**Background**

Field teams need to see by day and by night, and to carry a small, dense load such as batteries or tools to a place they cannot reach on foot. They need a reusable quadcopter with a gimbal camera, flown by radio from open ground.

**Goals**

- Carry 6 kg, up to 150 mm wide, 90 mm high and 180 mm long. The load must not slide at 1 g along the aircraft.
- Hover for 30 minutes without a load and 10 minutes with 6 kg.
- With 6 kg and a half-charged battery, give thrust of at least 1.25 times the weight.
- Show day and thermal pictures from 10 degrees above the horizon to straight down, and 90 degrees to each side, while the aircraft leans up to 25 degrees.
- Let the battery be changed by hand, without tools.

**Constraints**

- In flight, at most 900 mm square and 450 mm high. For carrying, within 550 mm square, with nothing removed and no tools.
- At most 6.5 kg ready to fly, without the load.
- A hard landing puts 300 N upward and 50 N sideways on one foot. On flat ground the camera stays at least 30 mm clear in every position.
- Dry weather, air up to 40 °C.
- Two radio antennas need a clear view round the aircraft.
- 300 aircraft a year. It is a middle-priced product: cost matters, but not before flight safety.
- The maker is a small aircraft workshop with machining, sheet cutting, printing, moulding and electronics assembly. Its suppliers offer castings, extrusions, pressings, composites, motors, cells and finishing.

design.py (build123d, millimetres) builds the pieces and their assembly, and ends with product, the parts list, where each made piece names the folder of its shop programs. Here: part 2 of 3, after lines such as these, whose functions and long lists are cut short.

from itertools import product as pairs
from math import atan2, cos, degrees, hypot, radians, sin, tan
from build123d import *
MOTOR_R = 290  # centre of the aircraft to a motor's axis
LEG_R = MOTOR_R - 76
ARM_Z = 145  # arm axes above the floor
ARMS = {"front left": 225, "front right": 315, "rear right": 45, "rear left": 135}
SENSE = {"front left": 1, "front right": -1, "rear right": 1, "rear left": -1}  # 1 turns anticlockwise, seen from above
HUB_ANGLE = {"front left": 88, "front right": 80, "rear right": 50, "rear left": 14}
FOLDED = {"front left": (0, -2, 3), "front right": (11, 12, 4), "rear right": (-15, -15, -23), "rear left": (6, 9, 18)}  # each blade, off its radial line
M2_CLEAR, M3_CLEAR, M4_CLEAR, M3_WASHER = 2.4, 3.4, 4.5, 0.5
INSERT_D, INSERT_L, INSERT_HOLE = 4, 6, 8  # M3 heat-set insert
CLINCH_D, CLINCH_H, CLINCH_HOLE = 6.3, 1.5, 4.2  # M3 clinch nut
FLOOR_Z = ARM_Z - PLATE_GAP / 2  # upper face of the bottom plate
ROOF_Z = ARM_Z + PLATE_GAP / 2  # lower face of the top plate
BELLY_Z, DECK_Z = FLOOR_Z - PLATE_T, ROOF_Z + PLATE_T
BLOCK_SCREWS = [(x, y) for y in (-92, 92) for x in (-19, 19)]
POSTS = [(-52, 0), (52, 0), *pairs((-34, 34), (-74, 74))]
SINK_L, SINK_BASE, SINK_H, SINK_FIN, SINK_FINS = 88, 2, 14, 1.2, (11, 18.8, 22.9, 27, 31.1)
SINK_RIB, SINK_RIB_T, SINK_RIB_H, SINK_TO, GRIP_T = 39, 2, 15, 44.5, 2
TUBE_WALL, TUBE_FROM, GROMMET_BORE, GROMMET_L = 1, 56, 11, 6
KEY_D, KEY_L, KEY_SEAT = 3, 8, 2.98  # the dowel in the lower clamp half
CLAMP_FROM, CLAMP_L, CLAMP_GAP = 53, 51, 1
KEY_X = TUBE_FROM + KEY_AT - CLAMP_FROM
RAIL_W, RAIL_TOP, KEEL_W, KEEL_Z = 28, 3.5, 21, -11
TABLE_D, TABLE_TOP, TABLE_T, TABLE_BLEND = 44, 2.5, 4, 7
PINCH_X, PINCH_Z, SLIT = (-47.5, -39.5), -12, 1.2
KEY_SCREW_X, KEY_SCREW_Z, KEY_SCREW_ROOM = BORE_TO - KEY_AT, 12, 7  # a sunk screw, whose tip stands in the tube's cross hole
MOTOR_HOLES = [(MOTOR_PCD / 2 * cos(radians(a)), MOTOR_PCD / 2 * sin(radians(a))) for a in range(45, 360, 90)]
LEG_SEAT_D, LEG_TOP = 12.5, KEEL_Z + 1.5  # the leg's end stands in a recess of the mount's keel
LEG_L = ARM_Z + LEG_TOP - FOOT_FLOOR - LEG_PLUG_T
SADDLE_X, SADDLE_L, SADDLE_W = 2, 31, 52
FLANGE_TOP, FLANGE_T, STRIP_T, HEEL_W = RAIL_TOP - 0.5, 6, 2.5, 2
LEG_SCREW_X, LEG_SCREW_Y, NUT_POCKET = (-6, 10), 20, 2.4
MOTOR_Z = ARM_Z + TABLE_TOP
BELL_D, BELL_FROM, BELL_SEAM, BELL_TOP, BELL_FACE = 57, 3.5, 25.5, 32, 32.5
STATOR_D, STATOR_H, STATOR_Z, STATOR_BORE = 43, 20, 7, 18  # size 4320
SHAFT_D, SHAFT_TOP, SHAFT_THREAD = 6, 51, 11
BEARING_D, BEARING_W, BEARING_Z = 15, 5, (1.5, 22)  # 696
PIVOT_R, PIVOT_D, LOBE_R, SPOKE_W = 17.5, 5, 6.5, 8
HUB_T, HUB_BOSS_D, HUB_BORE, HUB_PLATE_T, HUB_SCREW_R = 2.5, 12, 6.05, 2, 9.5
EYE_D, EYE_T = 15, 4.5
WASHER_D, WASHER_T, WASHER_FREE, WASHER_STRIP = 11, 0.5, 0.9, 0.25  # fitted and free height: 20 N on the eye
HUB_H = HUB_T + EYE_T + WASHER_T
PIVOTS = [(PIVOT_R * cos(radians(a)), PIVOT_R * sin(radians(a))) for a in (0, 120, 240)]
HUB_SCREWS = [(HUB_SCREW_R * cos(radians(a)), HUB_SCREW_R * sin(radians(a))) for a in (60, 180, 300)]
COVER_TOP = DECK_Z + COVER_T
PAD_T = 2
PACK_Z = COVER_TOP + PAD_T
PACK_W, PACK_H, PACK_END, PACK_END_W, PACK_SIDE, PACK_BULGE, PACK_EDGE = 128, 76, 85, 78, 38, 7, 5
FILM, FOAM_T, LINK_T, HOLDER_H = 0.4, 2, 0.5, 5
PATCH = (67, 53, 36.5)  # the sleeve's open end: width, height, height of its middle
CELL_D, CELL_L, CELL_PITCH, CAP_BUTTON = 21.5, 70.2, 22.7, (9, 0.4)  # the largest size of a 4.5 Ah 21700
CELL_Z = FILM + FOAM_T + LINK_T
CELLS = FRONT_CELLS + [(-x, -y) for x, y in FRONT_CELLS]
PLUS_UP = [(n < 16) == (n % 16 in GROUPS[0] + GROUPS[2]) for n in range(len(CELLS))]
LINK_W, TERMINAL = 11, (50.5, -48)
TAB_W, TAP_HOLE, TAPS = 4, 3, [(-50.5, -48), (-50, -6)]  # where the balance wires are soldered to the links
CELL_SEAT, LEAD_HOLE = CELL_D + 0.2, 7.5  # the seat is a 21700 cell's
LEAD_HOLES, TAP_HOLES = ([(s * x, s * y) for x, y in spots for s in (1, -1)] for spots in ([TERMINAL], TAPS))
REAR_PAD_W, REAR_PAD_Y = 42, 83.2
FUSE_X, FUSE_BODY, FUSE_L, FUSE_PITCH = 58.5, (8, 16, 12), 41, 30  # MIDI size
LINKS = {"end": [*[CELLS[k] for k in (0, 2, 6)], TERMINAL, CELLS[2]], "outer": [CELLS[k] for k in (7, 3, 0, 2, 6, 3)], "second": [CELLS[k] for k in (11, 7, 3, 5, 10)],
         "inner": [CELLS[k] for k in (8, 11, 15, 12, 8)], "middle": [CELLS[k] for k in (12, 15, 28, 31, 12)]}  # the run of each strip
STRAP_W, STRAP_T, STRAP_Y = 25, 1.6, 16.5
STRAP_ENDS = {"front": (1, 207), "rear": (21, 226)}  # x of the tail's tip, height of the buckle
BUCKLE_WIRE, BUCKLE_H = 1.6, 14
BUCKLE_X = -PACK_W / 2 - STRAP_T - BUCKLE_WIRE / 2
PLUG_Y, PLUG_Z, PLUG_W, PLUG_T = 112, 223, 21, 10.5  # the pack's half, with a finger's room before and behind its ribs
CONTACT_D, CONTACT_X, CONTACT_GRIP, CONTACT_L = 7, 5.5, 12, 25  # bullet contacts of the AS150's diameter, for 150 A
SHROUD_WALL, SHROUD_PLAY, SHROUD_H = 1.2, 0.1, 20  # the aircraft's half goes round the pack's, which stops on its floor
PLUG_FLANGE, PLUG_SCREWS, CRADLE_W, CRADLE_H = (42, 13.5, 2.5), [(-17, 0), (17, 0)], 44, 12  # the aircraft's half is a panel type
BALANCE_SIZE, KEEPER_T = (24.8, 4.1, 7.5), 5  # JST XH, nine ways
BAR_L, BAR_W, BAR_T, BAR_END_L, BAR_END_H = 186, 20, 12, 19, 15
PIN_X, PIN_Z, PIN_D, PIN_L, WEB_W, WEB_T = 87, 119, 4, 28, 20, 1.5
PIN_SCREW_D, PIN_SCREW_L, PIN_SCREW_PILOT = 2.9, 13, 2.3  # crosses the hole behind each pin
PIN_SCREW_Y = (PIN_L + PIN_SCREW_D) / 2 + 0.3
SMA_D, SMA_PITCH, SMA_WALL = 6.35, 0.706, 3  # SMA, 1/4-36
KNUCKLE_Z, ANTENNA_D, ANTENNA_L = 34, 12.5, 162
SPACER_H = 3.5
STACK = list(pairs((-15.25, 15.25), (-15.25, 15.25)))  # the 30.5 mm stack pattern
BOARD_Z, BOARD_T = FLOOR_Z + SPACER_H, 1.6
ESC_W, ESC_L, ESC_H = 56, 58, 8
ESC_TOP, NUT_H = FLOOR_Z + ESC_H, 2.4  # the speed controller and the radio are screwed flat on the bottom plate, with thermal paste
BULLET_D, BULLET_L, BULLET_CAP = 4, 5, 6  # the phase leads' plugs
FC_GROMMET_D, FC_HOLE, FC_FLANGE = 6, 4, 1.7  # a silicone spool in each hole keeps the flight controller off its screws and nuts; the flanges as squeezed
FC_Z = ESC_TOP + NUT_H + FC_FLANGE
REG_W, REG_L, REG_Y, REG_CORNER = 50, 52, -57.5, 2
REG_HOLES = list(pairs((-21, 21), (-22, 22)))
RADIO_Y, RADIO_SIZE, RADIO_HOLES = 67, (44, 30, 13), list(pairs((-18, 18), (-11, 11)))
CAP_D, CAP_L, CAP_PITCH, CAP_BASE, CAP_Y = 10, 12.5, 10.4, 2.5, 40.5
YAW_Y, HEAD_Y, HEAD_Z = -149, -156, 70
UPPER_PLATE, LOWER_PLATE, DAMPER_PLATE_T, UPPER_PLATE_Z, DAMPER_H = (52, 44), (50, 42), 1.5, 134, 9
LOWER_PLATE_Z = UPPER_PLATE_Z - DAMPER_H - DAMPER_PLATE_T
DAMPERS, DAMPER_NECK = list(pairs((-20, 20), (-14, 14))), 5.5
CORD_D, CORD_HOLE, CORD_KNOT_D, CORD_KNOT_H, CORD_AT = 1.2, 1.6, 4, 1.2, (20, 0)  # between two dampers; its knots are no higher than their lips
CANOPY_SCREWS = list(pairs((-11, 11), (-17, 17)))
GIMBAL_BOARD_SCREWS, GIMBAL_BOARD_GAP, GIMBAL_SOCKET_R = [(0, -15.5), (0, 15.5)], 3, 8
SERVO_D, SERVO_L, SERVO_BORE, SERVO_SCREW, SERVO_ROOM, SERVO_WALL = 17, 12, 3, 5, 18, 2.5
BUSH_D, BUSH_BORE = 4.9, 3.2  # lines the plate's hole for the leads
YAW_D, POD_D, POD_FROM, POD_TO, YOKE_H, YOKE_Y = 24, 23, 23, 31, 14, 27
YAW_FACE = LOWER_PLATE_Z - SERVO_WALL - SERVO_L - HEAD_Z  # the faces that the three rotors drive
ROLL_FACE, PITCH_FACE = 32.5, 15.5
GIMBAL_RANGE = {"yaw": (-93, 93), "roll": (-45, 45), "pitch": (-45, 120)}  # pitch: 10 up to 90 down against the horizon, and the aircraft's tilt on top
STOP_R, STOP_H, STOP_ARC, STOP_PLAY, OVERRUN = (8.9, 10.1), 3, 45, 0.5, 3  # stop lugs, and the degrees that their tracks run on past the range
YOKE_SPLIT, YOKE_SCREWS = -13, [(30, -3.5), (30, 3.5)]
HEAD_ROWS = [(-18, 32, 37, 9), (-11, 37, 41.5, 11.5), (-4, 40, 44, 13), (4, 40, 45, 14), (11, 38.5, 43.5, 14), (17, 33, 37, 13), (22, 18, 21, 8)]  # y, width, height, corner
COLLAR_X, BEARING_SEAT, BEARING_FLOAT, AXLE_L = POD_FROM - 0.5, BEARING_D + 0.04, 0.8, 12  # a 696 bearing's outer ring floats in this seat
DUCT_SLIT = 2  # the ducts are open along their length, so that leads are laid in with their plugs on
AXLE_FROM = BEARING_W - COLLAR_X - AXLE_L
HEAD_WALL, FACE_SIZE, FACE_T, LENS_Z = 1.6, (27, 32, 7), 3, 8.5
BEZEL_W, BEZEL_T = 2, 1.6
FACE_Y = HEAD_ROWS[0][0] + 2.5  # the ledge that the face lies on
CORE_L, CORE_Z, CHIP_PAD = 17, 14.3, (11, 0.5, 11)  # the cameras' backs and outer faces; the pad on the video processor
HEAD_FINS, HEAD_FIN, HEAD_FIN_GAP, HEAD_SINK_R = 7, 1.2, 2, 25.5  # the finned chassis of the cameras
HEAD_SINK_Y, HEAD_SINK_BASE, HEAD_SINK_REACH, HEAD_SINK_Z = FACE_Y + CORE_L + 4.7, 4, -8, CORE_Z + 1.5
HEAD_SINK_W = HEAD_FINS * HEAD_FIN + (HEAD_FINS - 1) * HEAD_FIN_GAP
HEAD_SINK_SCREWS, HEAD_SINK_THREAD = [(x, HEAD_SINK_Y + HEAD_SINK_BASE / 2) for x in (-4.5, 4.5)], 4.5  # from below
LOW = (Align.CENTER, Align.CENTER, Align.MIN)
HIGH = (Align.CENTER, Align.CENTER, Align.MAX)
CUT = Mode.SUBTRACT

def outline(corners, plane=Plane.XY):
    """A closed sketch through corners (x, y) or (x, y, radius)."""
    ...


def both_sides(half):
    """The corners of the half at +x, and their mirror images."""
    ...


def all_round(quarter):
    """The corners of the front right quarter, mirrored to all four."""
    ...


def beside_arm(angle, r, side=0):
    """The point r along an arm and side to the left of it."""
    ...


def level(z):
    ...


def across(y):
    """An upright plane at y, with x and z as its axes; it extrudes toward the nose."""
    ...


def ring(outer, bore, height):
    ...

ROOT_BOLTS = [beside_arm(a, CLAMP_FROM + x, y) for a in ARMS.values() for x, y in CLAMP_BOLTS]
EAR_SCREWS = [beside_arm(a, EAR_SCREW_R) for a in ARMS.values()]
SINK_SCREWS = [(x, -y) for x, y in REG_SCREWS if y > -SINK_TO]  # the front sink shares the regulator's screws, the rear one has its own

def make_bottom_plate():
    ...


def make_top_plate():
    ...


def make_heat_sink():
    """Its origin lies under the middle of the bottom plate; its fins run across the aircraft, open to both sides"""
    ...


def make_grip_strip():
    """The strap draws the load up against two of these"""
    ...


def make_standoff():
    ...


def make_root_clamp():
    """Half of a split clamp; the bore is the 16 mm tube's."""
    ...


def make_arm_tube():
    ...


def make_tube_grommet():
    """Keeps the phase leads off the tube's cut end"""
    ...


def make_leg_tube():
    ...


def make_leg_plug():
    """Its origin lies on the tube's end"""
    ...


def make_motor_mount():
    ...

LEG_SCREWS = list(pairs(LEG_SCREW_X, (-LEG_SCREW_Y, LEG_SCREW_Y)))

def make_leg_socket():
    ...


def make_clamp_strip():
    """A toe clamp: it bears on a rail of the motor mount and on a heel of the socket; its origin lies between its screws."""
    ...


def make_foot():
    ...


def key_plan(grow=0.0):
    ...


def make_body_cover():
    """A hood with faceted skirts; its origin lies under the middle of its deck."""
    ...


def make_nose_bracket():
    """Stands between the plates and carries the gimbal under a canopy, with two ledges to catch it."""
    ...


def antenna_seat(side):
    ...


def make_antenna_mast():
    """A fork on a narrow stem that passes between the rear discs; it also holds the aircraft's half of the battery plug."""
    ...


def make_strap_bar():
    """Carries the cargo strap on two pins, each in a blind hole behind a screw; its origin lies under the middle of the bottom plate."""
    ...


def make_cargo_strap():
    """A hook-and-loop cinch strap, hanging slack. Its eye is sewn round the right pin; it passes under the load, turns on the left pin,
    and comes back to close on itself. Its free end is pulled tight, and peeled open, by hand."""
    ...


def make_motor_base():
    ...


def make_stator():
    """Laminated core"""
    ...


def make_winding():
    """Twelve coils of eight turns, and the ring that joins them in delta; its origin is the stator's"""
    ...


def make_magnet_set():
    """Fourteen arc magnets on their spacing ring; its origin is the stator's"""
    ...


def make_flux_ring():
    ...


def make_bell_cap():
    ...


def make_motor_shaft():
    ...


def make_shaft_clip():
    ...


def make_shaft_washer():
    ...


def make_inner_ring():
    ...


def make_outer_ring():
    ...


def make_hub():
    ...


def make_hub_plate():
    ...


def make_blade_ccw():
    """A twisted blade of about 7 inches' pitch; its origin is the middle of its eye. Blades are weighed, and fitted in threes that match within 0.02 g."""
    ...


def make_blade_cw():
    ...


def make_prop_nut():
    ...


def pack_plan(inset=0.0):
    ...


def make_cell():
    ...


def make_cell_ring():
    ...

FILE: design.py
def make_pack_fuse():
    """Stands on edge beside the cells, with a lead soldered to each blade"""
    height = FUSE_BODY[2]
    with BuildPart() as part:
        Box(*FUSE_BODY, align=LOW)
        Box(0.7, FUSE_L, height - 1, align=LOW)
        with Locations(Plane.YZ), Locations((0, (height - 1) / 2)), GridLocations(FUSE_PITCH, 0, 2, 1):
            Cylinder(2.7, 1, mode=CUT)
    return part.part


def holder_outline():
    with BuildSketch() as sketch:
        add(pack_plan(FILM + 0.7))
        with Locations((0, FILM + FOAM_T - PACK_END)):
            Rectangle(PACK_W, 10, align=(Align.CENTER, Align.MAX), mode=CUT)
    return sketch.sketch


def make_cell_holder():
    with BuildPart() as part:
        extrude(holder_outline(), HOLDER_H)
        with Locations(*CELLS):
            Cylinder(CELL_SEAT / 2, HOLDER_H, align=LOW, mode=CUT)
        with Locations(*LEAD_HOLES):
            Cylinder(LEAD_HOLE / 2, HOLDER_H, align=LOW, mode=CUT)
        with Locations(*TAP_HOLES):
            Cylinder(TAP_HOLE / 2, HOLDER_H, align=LOW, mode=CUT)
    return part.part


def link(run, tab=None):
    """A bus bar, laser-welded along a run of cell ends"""
    with BuildPart() as part:
        with BuildSketch():
            for ((x0, y0), (x1, y1)), width in [*[(leg, LINK_W) for leg in zip(run, run[1:])], *([(tab, TAB_W)] if tab else [])]:
                with Locations(((x0 + x1) / 2, (y0 + y1) / 2)):
                    SlotCenterToCenter(hypot(x1 - x0, y1 - y0), width, rotation=degrees(atan2(y1 - y0, x1 - x0)))
        extrude(amount=LINK_T)
    return part.part


def make_end_link():
    return link(LINKS["end"])


def make_outer_link():
    return link(LINKS["outer"], (CELLS[3], TAPS[0]))


def make_second_link():
    return link(LINKS["second"], (CELLS[3], TAPS[0]))


def make_inner_link():
    return link(LINKS["inner"], (CELLS[12], TAPS[1]))


def make_middle_link():
    return link(LINKS["middle"], (CELLS[12], TAPS[1]))


def make_pack_liner():
    with BuildPart() as part:
        extrude(pack_plan(PACK_EDGE), FOAM_T)
    return part.part


def make_end_pad():
    with BuildPart() as part:
        with BuildSketch():
            RectangleRounded(PATCH[0] + 2, PACK_H - 2 * PACK_EDGE, 3)
        extrude(amount=FOAM_T)
    return part.part


def make_rear_pad():
    """Stands between the holders behind the last row of cells; the leads pass beside it"""
    with BuildPart() as part:
        with BuildSketch():
            Rectangle(REAR_PAD_W, CELL_L - 2 * HOLDER_H)
        extrude(amount=FOAM_T)
    return part.part


def make_battery_pad():
    with BuildPart() as part:
        extrude(outline(all_round([(34, -80, 6), (58, -35, 10)])), PAD_T)
        extrude(key_plan(2), PAD_T, mode=CUT)
    return part.part


def battery_strap(tip_x, buckle_z):
    """Hook-and-loop webbing round the pack and the top plate; one end is sewn round the buckle, and the tail turns on it and lies back over the top."""
    half, top = PACK_W / 2, PACK_Z + PACK_H
    bars = [(BUCKLE_X, buckle_z + s * BUCKLE_H / 2) for s in (-1, 1)]

    def loop(grow):
        return outline(both_sides([(half + grow, ROOF_Z - grow, 1.5 + grow), (half + grow, top + grow, PACK_EDGE + grow)]), Plane.XZ)

    with BuildPart() as tail:
        extrude(loop(2 * STRAP_T), STRAP_W / 2, both=True)
        with BuildSketch(level(bars[1][1])):
            with Locations((tip_x - 50, 0)):
                SlotOverall(100, STRAP_W - 1)
        extrude(amount=60, mode=Mode.INTERSECT)
    with BuildPart() as part:
        extrude(loop(STRAP_T), STRAP_W / 2, both=True)
        add(tail.part)
        with Locations(Plane.XZ), Locations(*bars):
            Cylinder(BUCKLE_WIRE / 2 + 1.4, STRAP_W)
        with Locations(Plane.XZ), Locations(bars[0]):
            Box(STRAP_T + 0.2, 15, STRAP_W, align=(Align.CENTER, Align.MAX, Align.CENTER))
        with Locations(Plane.XZ), Locations(*bars):
            Cylinder(BUCKLE_WIRE / 2 + 0.02, STRAP_W, mode=CUT)
        extrude(loop(0), STRAP_W, both=True, mode=CUT)
    return part.part


def make_front_strap():
    return battery_strap(*STRAP_ENDS["front"])


def make_rear_strap():
    return battery_strap(*STRAP_ENDS["rear"])


def make_buckle():
    with BuildPart() as part:
        with BuildSketch(Plane.YZ, mode=Mode.PRIVATE) as frame:
            RectangleRounded(STRAP_W + 4, BUCKLE_H, 2)
        wire = frame.sketch.wires()[0]
        with BuildSketch(Plane(wire @ 0, z_dir=wire % 0)):
            Circle(BUCKLE_WIRE / 2)
        sweep(path=wire)
    return part.part


def plug_plan(grow=0.0):
    w, t = PLUG_W / 2 + grow, PLUG_T / 2 + grow
    return outline([(-w, -t + 3), (-w + 3, -t), (w, -t, 0.8), (w, t, 0.8), (-w + 3, t), (-w, t - 3)])


def make_aircraft_plug():
    """Two pins in a keyed shroud, with a flange for two screws; its origin lies in the shroud's mouth"""
    with BuildPart() as part:
        extrude(plug_plan(SHROUD_PLAY + SHROUD_WALL), -SHROUD_H)
        with BuildSketch():
            RectangleRounded(*PLUG_FLANGE[:2], 3)
            with Locations(*PLUG_SCREWS):
                Circle(M3_CLEAR / 2, mode=CUT)
        extrude(amount=-PLUG_FLANGE[2])
        extrude(plug_plan(SHROUD_PLAY), -CONTACT_GRIP, mode=CUT)
        with GridLocations(2 * CONTACT_X, 0, 2, 1):
            Cylinder(CONTACT_D / 2, CONTACT_L, align=HIGH)
    return part.part


def make_battery_plug():
    """Two sockets in a keyed housing, with its cap; a resistor ring at the mouth of the plus socket takes the spark."""
    with BuildPart() as part:
        extrude(plug_plan(), 17)
        extrude(Pos(0, 0, 17) * plug_plan(), 5, taper=14)
        extrude(plug_plan(), -CONTACT_GRIP)
        with GridLocations(2 * CONTACT_X, 0, 2, 1):
            Cylinder(CONTACT_D / 2, CONTACT_GRIP, align=HIGH, mode=CUT)
        with Locations(*pairs((0.5,), (-PLUG_T / 2, PLUG_T / 2), (9, 12, 15))):
            Box(10, 1, 1.4, mode=CUT)
    return part.part


def make_balance_plug():
    """JST XH, nine ways."""
    with BuildPart() as part:
        Box(*BALANCE_SIZE, align=LOW)
        with GridLocations(2.5, 0, 9, 1):
            Box(1.6, 2, 4, align=LOW, mode=CUT)
    return part.part


# ---------------------------------------------------------------- antennas, bought units

def make_antenna_socket():
    """SMA bulkhead socket, with its hexagon behind the wall; its origin lies on the wall's outer face."""
    with BuildPart() as part:
        with BuildSketch(level(-SMA_WALL)):
            RegularPolygon(4, 6, major_radius=False, rotation=30)
        extrude(amount=-2)
        with Locations((0, 0, -SMA_WALL)):
            Cylinder(SMA_D / 2, SMA_WALL + 9, align=LOW)
        chamfer(part.edges().sort_by(Axis.Z)[-1], 0.4)
        Cylinder(1.8, 9, align=HIGH)
    return part.part


def make_socket_nut():
    with BuildPart() as part:
        with BuildSketch():
            RegularPolygon(4, 6, major_radius=False)
            Circle(SMA_D / 2, mode=CUT)
        extrude(amount=2)
    return part.part


def make_antenna_base():
    shoulder = KNUCKLE_Z - ANTENNA_D / 2
    with BuildPart() as part:
        revolve(outline([(SMA_D / 2, 3.5), (5.4, 3.5), (6.2, 4.3), (6.2, 11), (5.2, 11.5), (5.2, 12), (6.8, 12.6), (6.8, shoulder, 1), (0, shoulder), (0, 9), (SMA_D / 2, 9)], Plane.XZ), Axis.Z)
        with Locations((0, 0, 4.6)), PolarLocations(6.3, 16):
            Box(0.9, 0.9, 6, align=LOW, mode=CUT)
        extrude(outline([(-4, shoulder), (4, shoulder), (4, KNUCKLE_Z + 4, 3.9), (-4, KNUCKLE_Z + 4, 3.9)], Plane.XZ), 2.4, both=True)
        with Locations(Plane.XZ), Locations((0, KNUCKLE_Z)):
            Cylinder(1.5, ANTENNA_D - 1)
    return part.part


def make_antenna_blade():
    """Its origin lies on the knuckle's pin."""
    r, tip = ANTENNA_D / 2, ANTENNA_L - KNUCKLE_Z
    flat = [(6.5, -1.5), (6.5, 1.5), (4.5, 3.3), (-4.5, 3.3), (-6.5, 1.5), (-6.5, -1.5), (-4.5, -3.3), (4.5, -3.3)]
    with BuildPart() as part:
        with Locations((0, 0, -6)):
            Cylinder(r, 22, align=LOW)
        extrude(outline([(-7, 16), (-7, -6, 6.9), (7, -6, 6.9), (7, 16)], Plane.XZ), r, both=True, mode=Mode.INTERSECT)
        with Locations((0, 0, 16)):
            Cone(r, 3.2, 22, align=LOW)
        extrude(outline(flat, level(15)), tip - 15)
        extrude(outline([(-7, tip - 9), (7, tip), (7, tip + 1), (-7, tip + 1)], Plane.XZ), 4, both=True, mode=CUT)
        with Locations((4, 0, 4.4)):
            Box(12, 5, 12, align=(Align.MAX, Align.CENTER, Align.MAX), mode=CUT)
        with Locations(Plane.XZ):
            Cylinder(1.55, 2 * ANTENNA_D, mode=CUT)
    return part.part


# ---------------------------------------------------------------- electronics

ESC_PADS = {name: [(right * (ESC_W / 2 - 2.5), rear * y) for y in (8, 15, 22)] for name, (right, rear) in zip(ARMS, ((-1, -1), (1, -1), (1, 1), (-1, 1)))}
ESC_SUPPLY = [(-19.5, ESC_L / 2 - 3), (19.5, ESC_L / 2 - 3)]
ESC_LAND, ESC_LAND_X = (12, 5.5), 16  # the copper bars that the main leads are soldered to
ESC_CAP_PADS = [(-4, ESC_L / 2 - 3), (4, ESC_L / 2 - 3)]
ESC_AUX = [(x, 3 - ESC_L / 2) for x in (-13.5, -8.5)]
ESC_BOARD = 3  # the board's underside above the lower heat spreader's
BULLET_Z = ESC_BOARD + 2 + BULLET_L  # the mouths of the phase sockets


def make_speed_controller():
    with BuildPart() as part:
        with BuildSketch(level(ESC_BOARD)):
            RectangleRounded(ESC_W, ESC_L, 4)
        extrude(amount=2)
        with BuildSketch():
            RectangleRounded(ESC_W - 12, ESC_L - 14, 3)
        extrude(amount=ESC_H)
        with Locations((0, 0, ESC_H)), GridLocations(4, 0, 6, 1):
            Box(2, ESC_L, 1.5, align=HIGH, mode=CUT)
        with Locations((0, ESC_SUPPLY[0][1], ESC_BOARD + 2)), GridLocations(2 * ESC_LAND_X, 0, 2, 1):
            Box(*ESC_LAND, 0.6, align=LOW)
        with Locations(*[(x, y, ESC_BOARD + 2) for x, y in [*ESC_CAP_PADS, *ESC_AUX]]):
            Box(4.5, 4.5, 0.6, align=LOW)
        with Locations(*[(x, y, BULLET_Z) for pads in ESC_PADS.values() for x, y in pads]):
            Cylinder(BULLET_D / 2 + 0.45, BULLET_L, align=HIGH)
            Cylinder(BULLET_D / 2, BULLET_L, align=HIGH, mode=CUT)
        with Locations((0, 3.5 - ESC_L / 2, ESC_BOARD + 2)):
            Box(11, 4.5, 3, align=LOW)
        with Locations(*STACK):
            Cylinder(1.6, ESC_H, align=LOW, mode=CUT)
    return part.part


def make_phase_plug():
    """A bullet plug in an insulating cap, with its lead at right angles; it passes through the arm tube."""
    with BuildPart() as part:
        Cylinder(BULLET_CAP / 2, BULLET_CAP, align=LOW)
        Cylinder(BULLET_D / 2, BULLET_L - 0.3, align=HIGH)
        chamfer(part.edges().group_by(Axis.Z)[0] + part.edges().group_by(Axis.Z)[-1], 0.5)
    return part.part


def make_flight_controller():
    with BuildPart() as part:
        with BuildSketch():
            RectangleRounded(39, 39, 4)
        extrude(amount=BOARD_T)
        with Locations((0, 0, BOARD_T)):
            Box(14, 14, 1.4, align=LOW)
            with Locations((10, 5), (10, -5)):  # inertial sensor and barometer
                Box(3, 3, 1, align=LOW)
            with PolarLocations(17, 4):
                Box(4.5, 12, 3, align=LOW)
        with Locations(*STACK):
            Cylinder(FC_HOLE / 2, BOARD_T, align=LOW, mode=CUT)
    return part.part


def make_stack_grommet():
    """Its origin lies on the board's underside."""
    with BuildPart() as part:
        Cylinder(FC_HOLE / 2, BOARD_T, align=LOW)
        with Locations((0, 0, -FC_FLANGE), (0, 0, BOARD_T)):
            Cylinder(FC_GROMMET_D / 2, FC_FLANGE, align=LOW)
        Cylinder(1.5, 2 * (BOARD_T + FC_FLANGE), mode=CUT)
    return part.part


def make_capacitor():
    """Six cans on an insulated base, with two copper tabs to the speed controller's supply pads."""
    with BuildPart() as part:
        Box(3 * CAP_PITCH, 2 * CAP_PITCH, CAP_BASE, align=LOW)
        with Locations((0, 0, CAP_BASE)), GridLocations(CAP_PITCH, CAP_PITCH, 3, 2):
            Cylinder(CAP_D / 2, CAP_L, align=LOW)
        fillet(part.edges().group_by(Axis.Z)[-1], 0.6)
        for x, y in ESC_CAP_PADS:
            pad, top, edge = y - CAP_Y, ESC_BOARD + 2.6, -CAP_PITCH
            tab = [(pad - 1, top), (edge - 0.5, top), (edge - 0.5, 1), (edge + 1, 1), (edge + 1, 1.6), (edge + 0.1, 1.6), (edge + 0.1, top + 0.6), (pad - 1, top + 0.6)]
            extrude(outline(tab, Plane.YZ.offset(x)), 2, both=True)
    return part.part


def make_radio():
    with BuildPart() as part:
        with BuildSketch():
            RectangleRounded(*RADIO_SIZE[:2], 2)
        extrude(amount=RADIO_SIZE[2])
        with Locations((0, 0, RADIO_SIZE[2])), GridLocations(4, 0, 9, 1):
            Box(2, RADIO_SIZE[1], 2, align=HIGH, mode=CUT)
        with Locations(*RADIO_HOLES):
            Cylinder(1.5, 7, align=LOW, mode=CUT)
    return part.part


def make_regulator_board():
    with BuildPart() as part:
        with BuildSketch():
            RectangleRounded(REG_W, REG_L, REG_CORNER)
            with Locations(*REG_HOLES):
                Circle(1.6, mode=CUT)
        extrude(amount=BOARD_T)
    return part.part


def make_board_spacer():
    return ring(6, 3.2, SPACER_H)


# ---------------------------------------------------------------- gimbal

SERVO_ALONG_X = [(-SERVO_SCREW, 0), (SERVO_SCREW, 0)]
YAW_OFFSET = YAW_Y - HEAD_Y
ARM_BACK, CUP_TOP = ROLL_FACE + SERVO_L + 5.5, YAW_FACE + 3.5
YAW_STOP = Plane((0, YAW_OFFSET, CUP_TOP), x_dir=(0, 1, 0), z_dir=(0, 0, 1))
ROLL_STOP = Plane((0, ROLL_FACE, 0), x_dir=(1, 0, 0), z_dir=(0, 1, 0))
PITCH_STOP = Plane((COLLAR_X, 0, 0), x_dir=(0, 1, 0), z_dir=(1, 0, 0))


def damper_plate(size, holes):
    with BuildPart() as part:
        with BuildSketch():
            RectangleRounded(*size, 5)
            for d, places in [(DAMPER_NECK, DAMPERS), *holes]:
                with Locations(*places):
                    Circle(d / 2, mode=CUT)
        extrude(amount=DAMPER_PLATE_T)
    return part.part


def make_upper_damper_plate():
    return damper_plate(UPPER_PLATE, [(CLINCH_HOLE, CANOPY_SCREWS), (18, [(0, 0)]), (CORD_HOLE, [CORD_AT])])


def make_lower_damper_plate():
    return damper_plate(LOWER_PLATE, [(M2_CLEAR, SERVO_ALONG_X + GIMBAL_BOARD_SCREWS), (BUSH_D + 0.4, [(0, 0)]), (CORD_HOLE, [CORD_AT])])


def make_damper():
    """A hollow silicone ball with a lip beyond each plate; its origin is its middle."""
    h, t, neck = DAMPER_H / 2, DAMPER_PLATE_T, DAMPER_NECK / 2
    with BuildPart() as part:
        with BuildSketch(Plane.XZ):
            with BuildLine():
                Polyline((4, h), (neck, h), (neck, h + t), (3.8, h + t), (3.2, h + t + 1.2), (1.5, h + t + 1.2), (1.5, h - 1))
                ThreePointArc((1.5, h - 1), (4.2, 0), (1.5, 1 - h))
                Polyline((1.5, 1 - h), (1.5, -h - t - 1.2), (3.2, -h - t - 1.2), (3.8, -h - t), (neck, -h - t), (neck, -h), (4, -h))
                ThreePointArc((4, -h), (5.8, 0), (4, h))
            make_face()
        revolve(axis=Axis.Z)
    return part.part


def make_gimbal_cord():
    """Ties the damper plates together in case the dampers tear; its bow is their slack, and its origin lies under the lower plate's hole."""
    top = UPPER_PLATE_Z + DAMPER_PLATE_T - LOWER_PLATE_Z
    with BuildPart() as part:
        add(tunnel([(0, 0, -0.6), (0, 0, 2.9), (0, 5.5, top / 2), (0, 0, top - 2.9), (0, 0, top + 0.6)], CORD_D, 1.6))
        Cylinder(CORD_KNOT_D / 2, CORD_KNOT_H, align=HIGH)
        with Locations((0, 0, top)):
            Cylinder(CORD_KNOT_D / 2, CORD_KNOT_H, align=LOW)
    return part.part


def make_gimbal_board():
    """The gimbal's controller, on two soldered spacers"""
    with BuildPart() as part:
        with BuildSketch(level(GIMBAL_BOARD_GAP)):
            RectangleRounded(24, 37, 2)
            Circle(2.5, mode=CUT)
        extrude(amount=1)
        with Locations((0, 0, GIMBAL_BOARD_GAP + 1)):
            with Locations((-7.5, -13), (7.5, -13), (-7.5, 13)):
                Box(5, 5, 1, align=LOW)
            with PolarLocations(GIMBAL_SOCKET_R + 1.4, 4):  # sockets for the three motors and the head
                Box(2.8, 7, 1.5, align=LOW)
            with Locations((0, 16)):  # and for the aircraft's harness, midway between the canopy's screws, so that the dampers keep their travel
                Box(8, 3, 2.5, align=LOW)
        with Locations(*GIMBAL_BOARD_SCREWS):
            Cylinder(2, GIMBAL_BOARD_GAP, align=LOW)
            Cylinder(1, GIMBAL_BOARD_GAP + 1, align=LOW, mode=CUT)
    return part.part


def make_gimbal_stator():
    """Base, angle sensor and wound core of a gimbal motor; its origin is the middle of its mounting face"""
    with BuildPart() as part:
        Cylinder(SERVO_D / 2, 4, align=LOW)
        Cylinder(6.3, 8.2, align=LOW)
        with Locations((0, 0, 4)), PolarLocations(5.8, 9):
            Box(3, 0.9, 5, align=LOW, mode=CUT)
        Cylinder(2.3, SERVO_L, align=LOW, mode=CUT)
        with Locations(*SERVO_ALONG_X):
            Cylinder(1, 3.8, align=LOW, mode=CUT)
    return part.part


def make_gimbal_rotor():
    """Bell, magnets and hollow shaft; its origin is the stator's"""
    with BuildPart() as part:
        revolve(outline([(SERVO_BORE / 2, 0.3), (2.27, 0.3), (2.27, 8.2), (3, 8.2), (3, 8.4), (6.5, 8.4), (6.5, 4.2), (SERVO_D / 2, 4.2), (SERVO_D / 2, SERVO_L), (SERVO_BORE / 2, SERVO_L)], Plane.XZ), Axis.Z)
        with Locations(*[(x, y, SERVO_L) for x, y in SERVO_ALONG_X]):
            Cylinder(1, 3.6, align=HIGH, mode=CUT)
    return part.part


def sector(seat, inner, outer, height, start, arc):
    section = Rot(0, 0, start) * outline([(inner, 0), (outer, 0), (outer, height), (inner, height)], Plane.XZ)
    with BuildPart() as part:
        revolve(seat * section, Axis(seat.origin, seat.z_dir), arc)
    return part.part


def stop_lug(seat):
    """Stands on the moving link, along the joint's axis."""
    return sector(seat, *STOP_R, STOP_H, -STOP_ARC / 2, STOP_ARC)


def stop_track(seat, joint):
    """The lug's room in the other link; its ends keep the leads from being wound up."""
    low, high = GIMBAL_RANGE[joint]
    return sector(seat, SERVO_D / 2, STOP_R[1] + STOP_PLAY, STOP_H + STOP_PLAY, low - OVERRUN - STOP_ARC / 2, high - low + 2 * OVERRUN + STOP_ARC)


def make_yaw_housing():
    """Its origin lies under the middle of the lower damper plate."""
    with BuildPart() as part:
        Cylinder(YAW_D / 2, 10.5, align=HIGH)
        with Locations((0, 0, -SERVO_WALL)):
            Cylinder(SERVO_D / 2 + 0.2, 3, align=HIGH, mode=CUT)
        with Locations((0, 0, -SERVO_WALL - 3)):
            Cylinder(SERVO_ROOM / 2, SERVO_L, align=HIGH, mode=CUT)
        Cylinder(BUSH_D / 2, DAMPER_PLATE_T + 0.5, align=LOW)
        Cylinder(BUSH_BORE / 2, 3 * SERVO_WALL, mode=CUT)
        with Locations(*SERVO_ALONG_X):
            Cylinder(M2_CLEAR / 2, SERVO_WALL, align=HIGH, mode=CUT)
        add(stop_track(Plane((0, 0, HEAD_Z + CUP_TOP - LOWER_PLATE_Z), x_dir=(0, 1, 0), z_dir=(0, 0, 1)), "yaw"), mode=CUT)
    return part.part


def servo_screw_holes(face, depth):
    """Two counterbored holes and the cable's, going in along the z of a motor's mounting face."""
    with BuildPart() as part:
        with Locations(face):
            Cylinder(2, depth, align=LOW)
            with Locations(*SERVO_ALONG_X):
                Cylinder(M2_CLEAR / 2, depth, align=LOW)
                with Locations((0, 0, SERVO_WALL)):
                    Cylinder(2.15, depth, align=LOW)
    return part.part

def tunnel(points, d, bend):
    with BuildPart() as part:
        with BuildLine() as way:
            FilletPolyline(*points, radius=bend)
        with BuildSketch(Plane(points[0], z_dir=Vector(points[1]) - Vector(points[0]))):
            Circle(d / 2)
        sweep(path=way.wire())
    return part.part


YAW_ROTOR = Plane((0, YAW_OFFSET, YAW_FACE), x_dir=(1, 0, 0), z_dir=(0, 0, -1))
ROLL_STATOR = Plane((0, ROLL_FACE + SERVO_L, 0), x_dir=(1, 0, 0), z_dir=(0, 1, 0))
ROLL_ROTOR = Plane((0, ROLL_FACE, 0), x_dir=(0, 0, 1), z_dir=(0, -1, 0))
PITCH_STATOR = Plane((PITCH_FACE + SERVO_L, 0, 0), x_dir=(0, 0, 1), z_dir=(1, 0, 0))
PITCH_ROTOR = Plane((PITCH_FACE, 0, 0), x_dir=(0, 0, 1), z_dir=(-1, 0, 0))
ARM_WAY = [(0, YAW_OFFSET, YAW_FACE - 2.8), (0, ARM_BACK - 3, YAW_FACE - 2.8), (0, ARM_BACK - 3, 0)]  # ducts for the leads
YOKE_WAY = [(0, 29.8, 0), (14.3, 29.8, 0), (26, 14.5, 0), (28.6, 6, 0), (28.6, 0, 0)]
# Each duct opens first to the inside of its bend, then to the outside; where the two slits overlap, the plugs pass through
ARM_SLITS = [[(YAW_OFFSET, 36), (35, 36), (41, 34.5), (45.5, 30), (35, 24), (YAW_OFFSET, 24)], [(40.5, 34.5), (45, 30), (47, 24), (47, 0), (53, 0), (53, 43), (45.5, 43)]]
YOKE_SLITS = [[(0, 30), (13, 29.5), (22.5, 19), (17, 15), (0, 22)], [(18.5, 24), (25.5, 15), (28.5, 6), (28.5, 0), (34, 0), (34, 28), (24, 28)]]


def make_yaw_arm():
    under, top = YAW_FACE - 6, CUP_TOP
    with BuildPart() as part:
        with Locations((0, YAW_OFFSET, under)):
            Cylinder(YAW_D / 2, top - under, align=LOW)
        fillet(part.edges().sort_by(Axis.Z)[0], 1.5)
        bow = [(YAW_OFFSET + 5, under), (YAW_OFFSET + 5, top - 1), (ARM_BACK, top - 1, 16), (ARM_BACK, 5), (ARM_BACK - 9, 5), (ARM_BACK - 9, under, 7)]
        extrude(outline(bow, Plane.YZ), 7, both=True)
        with Locations(across(ARM_BACK)):
            Cylinder(POD_D / 2, ARM_BACK - ROLL_FACE - 0.6, align=LOW)
        with Locations((0, YAW_OFFSET, YAW_FACE)):
            Cylinder(SERVO_D / 2 + 0.2, 5, align=LOW, mode=CUT)
        with Locations(ROLL_STATOR):
            Cylinder(SERVO_D / 2 + 0.2, 3, align=HIGH, mode=CUT)
            with Locations((0, 0, -3)):
                Cylinder(SERVO_ROOM / 2, SERVO_L, align=HIGH, mode=CUT)
        add(servo_screw_holes(YAW_ROTOR, 6), mode=CUT)
        add(servo_screw_holes(ROLL_STATOR, 5.7), mode=CUT)
        add(tunnel(ARM_WAY, 3.2, 12), mode=CUT)
        for slit in ARM_SLITS:
            extrude(outline(slit, Plane.YZ), DUCT_SLIT / 2, both=True, mode=CUT)
        add(stop_lug(YAW_STOP))
        add(stop_track(ROLL_STOP, "roll"), mode=CUT)
    return part.part


def yoke_side(side):
    """A pod on the pitch axis, and the arm that runs back from it to the joint of the yoke's two pieces."""
    plan = [(24, 5), (30, 5), (29, 15, 8), (16.5, ROLL_FACE, 3), (-YOKE_SPLIT, ROLL_FACE), (-YOKE_SPLIT, YOKE_Y), (23.5, 13, 5)]
    with BuildPart() as part:
        with Locations(Plane((side * POD_FROM, 0, 0), z_dir=(side, 0, 0))):
            Cylinder(POD_D / 2, POD_TO - POD_FROM, align=LOW)
        fillet(part.faces().sort_by(Axis((0, 0, 0), (side, 0, 0)))[-1].edges(), 1.2)
        extrude(outline([(side * c[0], *c[1:]) for c in plan]), YOKE_H / 2, both=True)
    return part.part


def make_yoke():
    with BuildPart() as part:
        add(yoke_side(1))
        with Locations((0, ROLL_FACE)):
            Box(-2 * YOKE_SPLIT, ROLL_FACE - YOKE_Y, YOKE_H, align=(Align.CENTER, Align.MAX, Align.CENTER))
        with Locations(ROLL_ROTOR):
            Cylinder(SERVO_ROOM / 2, ROLL_FACE - YOKE_Y, align=LOW)
        with Locations(PITCH_STATOR):
            Cylinder(SERVO_D / 2 + 0.2, 3, align=HIGH, mode=CUT)
            with Locations((0, 0, -3)):  # room for the turning bell
                Cylinder(SERVO_ROOM / 2, SERVO_L, align=HIGH, mode=CUT)
        add(servo_screw_holes(ROLL_ROTOR, 5.5), mode=CUT)
        add(servo_screw_holes(PITCH_STATOR, 3.7), mode=CUT)
        add(tunnel(YOKE_WAY, 2.8, 6), mode=CUT)
        for slit in YOKE_SLITS:
            extrude(outline(slit), DUCT_SLIT / 2, both=True, mode=CUT)
        add(stop_lug(ROLL_STOP))
        add(stop_track(PITCH_STOP, "pitch"), mode=CUT)
        with Locations(Plane.YZ.offset(YOKE_SPLIT)):
            with Locations(*YOKE_SCREWS):
                Cylinder(0.85, 6, align=LOW, mode=CUT)
            with Locations((YOKE_SCREWS[0][0], 0)):
                Cylinder(1.35, 2.5, align=LOW, mode=CUT)
    return part.part


def make_yoke_arm():
    """The yoke's removable side; it holds the axle of the head's bearing."""
    with BuildPart() as part:
        add(yoke_side(-1))
        with Locations(Plane.YZ.offset(-POD_FROM)):
            Cylinder(4.2, POD_FROM - COLLAR_X, align=LOW)
        with Locations(Plane.YZ.offset(AXLE_FROM)):
            Cylinder(SHAFT_D / 2 + 0.15, AXLE_L, align=LOW, mode=CUT)
        with Locations(Plane.YZ.offset(YOKE_SPLIT)):
            with Locations((YOKE_SCREWS[0][0], 0)):
                Cylinder(1.2, 2, align=LOW)
            with Locations(*YOKE_SCREWS):
                Cylinder(M2_CLEAR / 2, 3, align=HIGH, mode=CUT)
                with Locations((0, 0, -2)):  # seats for the heads, open to the back
                    Cylinder(2.3, 12, align=HIGH, mode=CUT)
                    Box(4.6, 4.6, 12, align=(Align.MIN, Align.CENTER, Align.MAX), mode=CUT)
    return part.part


def rounded_plate(y, width, height, corner):
    with BuildSketch(across(y)) as sketch:
        RectangleRounded(width, height, corner)
    return sketch.sketch


def make_camera_shell():
    front = HEAD_ROWS[0][0]
    width, height, corner = FACE_SIZE
    room = [(FACE_Y + 1, width - 2, height - 2, corner - 1), *[(y, w - 2 * HEAD_WALL - 0.4, h - 2 * HEAD_WALL - 0.4, r - HEAD_WALL) for y, w, h, r in HEAD_ROWS[2:5]], (19.5, 19, 23, 8)]
    with BuildPart() as part:
        loft([rounded_plate(*row) for row in HEAD_ROWS])
        loft([rounded_plate(*row) for row in room], mode=CUT)
        for side, inner in ((1, PITCH_FACE - SERVO_WALL), (-1, COLLAR_X - BEARING_W - BEARING_FLOAT - 1.2)):
            with Locations(Plane((side * inner, 0, 0), z_dir=(side, 0, 0))):
                Cylinder(POD_D / 2, COLLAR_X - inner, align=LOW)
        extrude(rounded_plate(front, *FACE_SIZE), front - FACE_Y, mode=CUT)
        extrude(rounded_plate(FACE_Y, width - 2, height - 2, corner - 1), -1.2, mode=CUT)
        with Locations(PITCH_ROTOR):
            Cylinder(SERVO_D / 2 + 0.2, SERVO_L, align=HIGH, mode=CUT)
            Cylinder(2, SERVO_WALL, align=LOW, mode=CUT)
            with Locations(*SERVO_ALONG_X):
                Cylinder(M2_CLEAR / 2, SERVO_WALL, align=LOW, mode=CUT)
        with Locations(Plane.YZ.offset(-COLLAR_X)):
            Cylinder(BEARING_SEAT / 2, BEARING_W + BEARING_FLOAT, align=LOW, mode=CUT)
            Cylinder(BEARING_D / 2 - 0.8, 8, align=LOW, mode=CUT)
            Cone(BEARING_SEAT / 2 + 0.4, BEARING_SEAT / 2, 0.4, align=LOW, mode=CUT)
        extrude(rounded_plate(HEAD_SINK_Y, HEAD_SINK_W + 0.8, 2 * HEAD_SINK_Z + 0.8, 0.5), -HEAD_SINK_R, mode=CUT)  # the cameras go in from behind, on their chassis
        with Locations(*[(x, y, -HEAD_SINK_Z) for x, y in HEAD_SINK_SCREWS]):
            Cylinder(3.6, 5, align=HIGH)
            Cylinder(M2_CLEAR / 2, SERVO_WALL, align=HIGH, mode=CUT)
            with Locations((0, 0, -SERVO_WALL)):
                Cylinder(2.15, 6, align=HIGH, mode=CUT)
        add(stop_lug(PITCH_STOP))
    return part.part


def make_camera_face():
    """Its four curved slots let air into the head; it leaves between the chassis's fins."""
    width, height, corner = FACE_SIZE
    front = FACE_Y - FACE_T
    with BuildPart() as part:
        extrude(rounded_plate(FACE_Y, width - 0.6, height - 0.6, corner - 0.3), FACE_T)
        with Locations(across(front)), Locations((0, -LENS_Z), (0, LENS_Z)):
            Cylinder(6.6, 0.7, align=LOW)
            Cylinder(4.75, 3 * FACE_T, mode=CUT)
            with Locations((0, 0, 0.7)):
                Cone(4.75, 5.6, 0.7, align=HIGH, mode=CUT)
        with BuildSketch(across(front)):
            for z, a in pairs((-LENS_Z, LENS_Z), (0, 180)):
                with BuildLine(mode=Mode.PRIVATE) as arc:
                    CenterArc((0, z * 0.9), 9.6, a - 24, 48)
                SlotArc(arc.wire(), 1.8)
        extrude(amount=-FACE_T, mode=CUT)
    return part.part


def make_camera_bezel():
    width, height, corner = FACE_SIZE
    with BuildPart() as part:
        extrude(rounded_plate(HEAD_ROWS[0][0], width + 2 * BEZEL_W, height + 2 * BEZEL_W, corner + BEZEL_W), BEZEL_T)
        extrude(rounded_plate(HEAD_ROWS[0][0], *FACE_SIZE), BEZEL_T, mode=CUT)
        fillet(part.faces().sort_by(Axis.Y)[0].edges(), 0.4)
    return part.part


def head_sink_outline(plane=Plane.YZ):
    """Two arms that take the cameras between them, and a back that stays inside the head's swing."""
    with BuildSketch(plane) as sketch:
        Circle(HEAD_SINK_R)
        with Locations((HEAD_SINK_REACH, 0)):
            Rectangle(2 * HEAD_SINK_R, 2 * HEAD_SINK_Z, align=(Align.MIN, Align.CENTER), mode=Mode.INTERSECT)
        with Locations((HEAD_SINK_Y, 0)):
            RectangleRounded(HEAD_SINK_R, 2 * CORE_Z, 4.4, align=(Align.MAX, Align.CENTER), mode=CUT)
    return sketch.sketch


def make_head_sink():
    """Carries the cameras and their board, and leads their 3 W to 60 cm2 of fins in the open air"""
    with BuildPart() as part:
        extrude(head_sink_outline(), HEAD_SINK_W / 2, both=True)
        with Locations((0, HEAD_SINK_Y + HEAD_SINK_BASE)), GridLocations(HEAD_FIN + HEAD_FIN_GAP, 0, HEAD_FINS - 1, 1):
            Box(HEAD_FIN_GAP, HEAD_SINK_R, 3 * HEAD_SINK_Z, align=(Align.CENTER, Align.MIN, Align.CENTER), mode=CUT)
        with Locations(*[(x, y, -HEAD_SINK_Z) for x, y in HEAD_SINK_SCREWS]):
            Cylinder(1, HEAD_SINK_THREAD, align=LOW, mode=CUT)
            Cylinder(0.8, HEAD_SINK_THREAD + 1.5, align=LOW, mode=CUT)
    return part.part


def make_chip_pad():
    with BuildPart() as part:
        Box(*CHIP_PAD, align=(Align.CENTER, Align.MAX, Align.CENTER))
    return part.part


def camera_core(width, height, side, window):
    """A camera module behind its lens barrel; its origin lies on the lens's axis, at the back of the face."""
    with BuildPart() as part:
        with Locations((0, CORE_L, side * (CORE_Z - height / 2 - LENS_Z))):
            Box(width, CORE_L - 0.6, height, align=(Align.CENTER, Align.MAX, Align.CENTER))
        with Locations(across(0.6)):
            Cylinder(4.4, FACE_T + 0.6, align=LOW)
        with Locations(across(-FACE_T)):
            Cylinder(window / 2, 1, align=HIGH, mode=CUT)
    return part.part


def make_day_camera():
    return camera_core(14, 12, 1, 8)


def make_thermal_camera():
    return camera_core(16, 16, -1, 6)


def lens(d):
    with BuildPart() as part:
        Cylinder(d / 2, 0.8, align=LOW)
    return part.part


def make_day_lens():
    return lens(8)


def make_thermal_lens():
    return lens(6)


def make_head_board():
    """Video processor and the gimbal's inertial sensor, on the backs of both cameras"""
    with BuildPart() as part:
        with Locations(*[(0, 0, z) for z in (-LENS_Z, LENS_Z)]):
            Box(10, 2, 3, align=(Align.CENTER, Align.MIN, Align.CENTER))
        extrude(rounded_plate(3, 20, 25, 5), 1)
        with Locations((0, 3, 0)):
            Box(CHIP_PAD[0], 1.2, CHIP_PAD[2], align=(Align.CENTER, Align.MIN, Align.CENTER))
        with Locations((8, 2, 0)):  # socket for the head's lead
            Box(2.8, 1.5, 7, align=(Align.CENTER, Align.MAX, Align.CENTER))
    return part.part


# ---------------------------------------------------------------- standard parts

def screw(d, length, head_d, head_h, socket, domed=0.0):
    with BuildPart() as part:
        r, crown = head_d / 2, domed or 0.1 * d
        revolve(outline([(0, -length), (0.38 * d, -length), (d / 2, 0.12 * d - length), (d / 2, 0), (r, 0), (r, head_h, crown), (0, head_h)], Plane.XZ), Axis.Z)
        with BuildSketch(level(head_h)):
            RegularPolygon(socket / 2, 6, major_radius=False)
        extrude(amount=-0.55 * head_h, mode=CUT)
    return part.part


def make_button_screw(length):
    return screw(3, length, 5.7, 1.65, 2, 1.4)


def make_pan_screw(d, length, head_d, head_h):
    with BuildPart() as part:
        revolve(outline([(0, -length), (0.38 * d, -length), (d / 2, 0.12 * d - length), (d / 2, 0), (head_d / 2, 0), (head_d / 2, head_h, 0.5 * head_h), (0, head_h)], Plane.XZ), Axis.Z)
        with Locations((0, 0, head_h)), PolarLocations(0, 2, angular_range=180):
            Box(0.5 * head_d, 0.12 * head_d, 0.5 * head_h, align=HIGH, mode=CUT)
    return part.part


def make_tapping_screw(d, length, head_d, head_h):
    with BuildPart() as part:
        add(make_pan_screw(d, length, head_d, head_h))
        revolve(outline([(0.1 * d, -length), (d, -length), (d, 0.8 * d - length), (d / 2, 0.8 * d - length)], Plane.XZ), Axis.Z, mode=CUT)
    return part.part


def make_nut(height):
    with BuildPart() as part:
        with BuildSketch():
            RegularPolygon(2.75, 6, major_radius=False)
        extrude(amount=2.4)
        Cylinder(2.6, height, align=LOW)
        Cylinder(1.5, height, align=LOW, mode=CUT)
    return part.part


def make_clinch_nut():
    with BuildPart() as part:
        Cylinder(CLINCH_D / 2, CLINCH_H, align=LOW)
        Cylinder(CLINCH_HOLE / 2, 0.9, align=HIGH)
        Cylinder(1.5, 3 * CLINCH_H, mode=CUT)
    return part.part


def make_insert():
    with BuildPart() as part:
        Cylinder(INSERT_D / 2, INSERT_L, align=HIGH)
        Cylinder(1.5, INSERT_L, align=HIGH, mode=CUT)
    return part.part


def make_dowel(d, length):
    with BuildPart() as part:
        Cylinder(d / 2, length, align=LOW)
        chamfer(part.edges().filter_by(GeomType.CIRCLE), 0.1 * d)
    return part.part


def make_spring_washer():
    """A bowed washer, pressed flatter between the hub plate and the blade's eye."""
    rise = WASHER_T - WASHER_STRIP
    bow = (WASHER_D ** 2 / 4 + rise ** 2) / (2 * rise)
    with BuildPart() as part:
        with Locations(Plane.XZ), Locations((0, rise - bow)):
            Cylinder(bow + WASHER_STRIP, 2 * WASHER_D)
            Cylinder(bow, 2 * WASHER_D, mode=CUT)
        add(Pos(0, 0, -1) * ring(WASHER_D, PIVOT_D + 0.4, 2), mode=Mode.INTERSECT)
    return part.part


# ---------------------------------------------------------------- places

FLIP = Rot(180, 0, 0)
ON_ARM = [Rot(0, 0, a) * Pos(0, 0, ARM_Z) for a in ARMS.values()]
MOUNTS = [arm * Pos(MOTOR_R, 0) for arm in ON_ARM]
LEGS = [arm * Pos(LEG_R, 0) for arm in ON_ARM]
MOTORS = [mount * Pos(0, 0, TABLE_TOP) for mount in MOUNTS]
BELLS = [Pos(*beside_arm(a, MOTOR_R), MOTOR_Z) * Rot(0, 0, HUB_ANGLE[name]) for name, a in ARMS.items()]
HUBS = [bell * Pos(0, 0, BELL_FACE) for bell in BELLS]
BLADES = {name: [hub * Rot(0, 0, 120 * k) * Pos(PIVOT_R, 0, HUB_T + EYE_T / 2) * Rot(0, 0, FOLDED[name][k]) for k in range(3)] for name, hub in zip(ARMS, HUBS)}
PACK = Pos(0, 0, PACK_Z)
HALVES = [PACK, PACK * Rot(0, 0, 180)]
CELL_PLACES = [PACK * (Pos(x, y, CELL_Z) if up else Pos(x, y, CELL_Z + CELL_L) * FLIP) for (x, y), up in zip(CELLS, PLUS_UP)]
SINKS = [Pos(0, 0, BELLY_Z) * Rot(0, 0, a) for a in (180, 0)]
LINK_LOW, LINK_HIGH = Pos(0, 0, CELL_Z - LINK_T), Pos(0, 0, CELL_Z + CELL_L)
HEAD = Pos(0, HEAD_Y, HEAD_Z)
YAW_STATOR = Plane((0, YAW_OFFSET, YAW_FACE + SERVO_L), x_dir=(1, 0, 0), z_dir=(0, 0, 1))
STATOR_FACES = [HEAD * Location(face) for face in (YAW_STATOR, ROLL_STATOR, PITCH_STATOR)]
ROTOR_FACES = [HEAD * Location(face) for face in (YAW_ROTOR, ROLL_ROTOR, PITCH_ROTOR)]
SEATS = [antenna_seat(-1), antenna_seat(1)]


def at(place, x=0.0, y=0.0, z=0.0):
    """A point of a placed piece, in the aircraft's frame."""
    return [round(v, 3) for v in (place * Pos(x, y, z)).position]


def way(place, x, y, z):
    """A direction of a placed piece, in the aircraft's frame."""
    return [round(v, 4) for v in (place * Pos(x, y, z)).position - place.position]


if __name__ == "__main__":
    button = {length: make_button_screw(length) for length in (6, 8, 12, 16, 20, 25)}
    nut, lock_nut, insert, spacer, stack_grommet = make_nut(2.4), make_nut(4), make_insert(), make_board_spacer(), make_stack_grommet()
    motor_screw, hub_screw, pinch_screw = screw(4, 8, 7.6, 2.2, 2.5, 1.9), screw(3, 6, 5.5, 3, 2.5), screw(3, 20, 5.5, 3, 2.5)
    root_bolt, clinch_nut, washer, grommet = screw(3, 35, 5.5, 3, 2.5), make_clinch_nut(), ring(7, 3.2, M3_WASHER), make_tube_grommet()
    leg_screw, blade_screw, yoke_screw = make_pan_screw(3, 12, 5.6, 2.4), screw(3, 8, 5.5, 3, 2.5), make_pan_screw(2.2, 6.5, 4.2, 1.8)
    servo_screw, yaw_screw, pin_screw = make_pan_screw(2, 5, 4, 1.6), make_pan_screw(2, 6, 4, 1.6), make_tapping_screw(PIN_SCREW_D, PIN_SCREW_L, 5.5, 2.4)
    heat_sink, grip_strip, arm_key, leg_plug, cell_ring, phase_plug = make_heat_sink(), make_grip_strip(), make_dowel(KEY_D, KEY_L), make_leg_plug(), make_cell_ring(), make_phase_plug()
    standoff, root_clamp, arm_tube, mount, socket, strip, leg, foot = (make_standoff(), make_root_clamp(), make_arm_tube(), make_motor_mount(), make_leg_socket(),
                                                                      make_clamp_strip(), make_leg_tube(), make_foot())
    base, stator, winding, magnets, flux_ring, bell_cap, shaft = (make_motor_base(), make_stator(), make_winding(), make_magnet_set(), make_flux_ring(), make_bell_cap(),
                                                                  make_motor_shaft())
    clip, shaft_washer, inner_ring, outer_ring = make_shaft_clip(), make_shaft_washer(), make_inner_ring(), make_outer_ring()
    hub, hub_plate, blade_ccw, blade_cw, prop_nut, spring_washer = make_hub(), make_hub_plate(), make_blade_ccw(), make_blade_cw(), make_prop_nut(), make_spring_washer()
    cell, holder, liner, buckle, pin = make_cell(), make_cell_holder(), make_pack_liner(), make_buckle(), make_dowel(PIN_D, PIN_L)
    end_link, outer_link, second_link, inner_link = make_end_link(), make_outer_link(), make_second_link(), make_inner_link()
    sma, sma_nut, antenna_base, antenna_blade = make_antenna_socket(), make_socket_nut(), make_antenna_base(), make_antenna_blade()
    damper, servo_stator, servo_rotor = make_damper(), make_gimbal_stator(), make_gimbal_rotor()
    head_bearing = HEAD * Location(Plane.YZ.offset(-COLLAR_X))

    assembly = Compound(children=[
        Pos(0, 0, BELLY_Z) * make_bottom_plate(),  # Bottom plate-1
        Pos(0, 0, ROOF_Z) * make_top_plate(),  # Top plate-1
        *[Pos(x, y, FLOOR_Z) * standoff for x, y in POSTS],  # Standoff
        *[Pos(x, y, DECK_Z) * button[8] for x, y in POSTS],  # Plate screw, nylon patch
        *[Pos(x, y, BELLY_Z) * FLIP * button[8] for x, y in [*POSTS[2:], *BLOCK_SCREWS]],  # Plate screw, nylon patch
        *[arm * Pos(CLAMP_FROM, 0) * turn * root_clamp for turn in (FLIP, Rot()) for arm in ON_ARM],  # Root clamp
        *[Pos(x, y, DECK_Z) * root_bolt for x, y in ROOT_BOLTS],  # Root bolt, thread lock
        *[Pos(x, y, BELLY_Z) * FLIP * nut for x, y in ROOT_BOLTS],  # Root nut
        *[Pos(x, y, z) * turn * button[6] for z, turn in ((BELLY_Z, FLIP), (DECK_Z, Rot())) for x, y in EAR_SCREWS],  # Ear screw, thread lock
        *[arm * Pos(CLAMP_FROM + KEY_X, 0, FLOOR_Z - ARM_Z) * arm_key for arm in ON_ARM],  # Arm dowel
        *[arm * Pos(TUBE_FROM, 0) * Rot(0, 90, 0) * arm_tube for arm in ON_ARM],  # Arm tube
        *[arm * Pos(TUBE_FROM, 0) * Rot(0, 90, 0) * grommet for arm in ON_ARM],  # Tube grommet
        *[place * mount for place in MOUNTS],  # Motor mount
        *[place * Pos(KEY_SCREW_X, 0, KEY_SCREW_Z) * button[6] for place in MOUNTS],  # Key screw, thread lock
        *[place * Pos(x, -KEEL_W / 2, PINCH_Z) * Rot(90, 0, 0) * pinch_screw for place in MOUNTS for x in PINCH_X],  # Pinch screw, thread lock
        *[place * Pos(x, y, TABLE_TOP - TABLE_T) * FLIP * motor_screw for place in MOUNTS for x, y in MOTOR_HOLES],  # Motor screw, thread lock
        *[place * socket for place in LEGS],  # Leg socket
        *[place * Pos(SADDLE_X, 0, RAIL_TOP) * Rot(0, 0, a) * Pos(0, LEG_SCREW_Y) * strip for place in LEGS for a in (0, 180)],  # Clamp strip
        *[place * Pos(x, y, RAIL_TOP + STRIP_T) * leg_screw for place in LEGS for x, y in LEG_SCREWS],  # Leg screw
        *[place * Pos(x, y, FLANGE_TOP - FLANGE_T + NUT_POCKET) * FLIP * lock_nut for place in LEGS for x, y in LEG_SCREWS],  # Leg nut
        *[place * Pos(0, 0, LEG_TOP - LEG_L) * leg for place in LEGS],  # Leg tube
        *[place * Pos(0, 0, LEG_TOP - LEG_L) * leg_plug for place in LEGS],  # Leg plug
        *[place * Pos(0, 0, -ARM_Z) * foot for place in LEGS],  # Foot
        *[place * base for place in MOTORS],  # Motor base
        *[place * Pos(0, 0, STATOR_Z) * stator for place in MOTORS],  # Motor stator
        *[place * Pos(0, 0, STATOR_Z) * winding for place in MOTORS],  # Motor winding
        *[place * Pos(0, 0, z) * outer_ring for place in MOTORS for z in BEARING_Z],  # Motor bearing outer ring
        *[place * Pos(0, 0, z) * inner_ring for place in BELLS for z in BEARING_Z],  # Motor bearing inner ring
        *[place * shaft for place in BELLS],  # Motor shaft
        *[place * Pos(0, 0, 1) * shaft_washer for place in BELLS],  # Motor shaft washer
        *[place * Pos(0, 0, 0.3) * clip for place in BELLS],  # Motor shaft clip
        *[place * bell_cap for place in BELLS],  # Motor bell
        *[place * flux_ring for place in BELLS],  # Motor flux ring
        *[place * Pos(0, 0, STATOR_Z) * magnets for place in BELLS],  # Motor magnets
        *[place * hub for place in HUBS],  # Propeller hub
        *[place * Pos(x, y, HUB_T) * hub_screw for place in HUBS for x, y in HUB_SCREWS],  # Hub screw, thread lock
        *[place * blade_ccw for name in ARMS if SENSE[name] > 0 for place in BLADES[name]],  # Propeller blade CCW
        *[place * blade_cw for name in ARMS if SENSE[name] < 0 for place in BLADES[name]],  # Propeller blade CW
        *[place * Pos(x, y, HUB_T + EYE_T) * spring_washer for place in HUBS for x, y in PIVOTS],  # Spring washer
        *[place * Pos(0, 0, HUB_H) * hub_plate for place in HUBS],  # Hub plate
        *[place * Pos(x, y, HUB_H + HUB_PLATE_T) * blade_screw for place in HUBS for x, y in PIVOTS],  # Pivot screw, thread lock
        *[place * Pos(0, 0, HUB_H + HUB_PLATE_T) * prop_nut for place in HUBS],  # Shaft nut
        Pos(0, 0, DECK_Z) * make_body_cover(),  # Body cover-1
        *[Pos(x, y, COVER_TOP) * button[12] for x, y in BLOCK_SCREWS],  # Cover screw, nylon patch
        Pos() * make_nose_bracket(),  # Nose bracket-1
        Pos() * make_antenna_mast(),  # Antenna mast-1
        *[Pos(x, y, z) * turn * insert for x, y in BLOCK_SCREWS for z, turn in ((ROOF_Z, Rot()), (FLOOR_Z, FLIP))],  # Insert
        *[Pos(x, y + PLUG_Y, PLUG_Z - PLUG_FLANGE[2]) * insert for x, y in PLUG_SCREWS],  # Insert
        *[place * heat_sink for place in SINKS],  # Heat sink
        *[place * Pos(0, (SINK_RIB + SINK_TO) / 2, -SINK_RIB_H - GRIP_T) * grip_strip for place in SINKS],  # Grip strip
        *[Pos(x, y, BELLY_Z - SINK_BASE) * FLIP * button[8] for x, y in SINK_SCREWS],  # Sink screw, thread lock
        Pos(0, 0, BELLY_Z) * make_strap_bar(),  # Strap bar-1
        *[Pos(x, y, BELLY_Z - BAR_T) * FLIP * washer for x, y in POSTS[:2]],  # Bar washer
        *[Pos(x, y, BELLY_Z - BAR_T - M3_WASHER) * FLIP * button[20] for x, y in POSTS[:2]],  # Bar screw, nylon patch
        *[Pos(x, PIN_L / 2, PIN_Z) * Rot(90, 0, 0) * pin for x in (-PIN_X, PIN_X)],  # Strap pin
        *[Pos(s * BAR_L / 2, PIN_SCREW_Y, PIN_Z) * Rot(0, s * 90, 0) * pin_screw for s in (-1, 1)],  # Pin screw
        Pos() * make_cargo_strap(),  # Cargo strap-1
        Pos(0, 0, FLOOR_Z) * make_speed_controller(),  # Speed controller-1
        *[Pos(x, y, FLOOR_Z + BULLET_Z) * phase_plug for pads in ESC_PADS.values() for x, y in pads],  # Phase plug
        *[Pos(x, y, z) * nut for spots, z in ((STACK, ESC_TOP), (SINK_SCREWS, FLOOR_Z)) for x, y in spots],  # Stack nut, thread lock
        Pos(0, 0, FC_Z) * make_flight_controller(),  # Flight controller-1
        *[Pos(x, y, FC_Z) * stack_grommet for x, y in STACK],  # Stack grommet
        *[Pos(x, y, BELLY_Z - SINK_BASE) * FLIP * button[25] for x, y in STACK],  # Stack screw
        *[Pos(x, y, FC_Z + BOARD_T + FC_FLANGE) * lock_nut for x, y in STACK],  # Board nut
        Pos(0, CAP_Y, FLOOR_Z) * make_capacitor(),  # Bulk capacitor-1
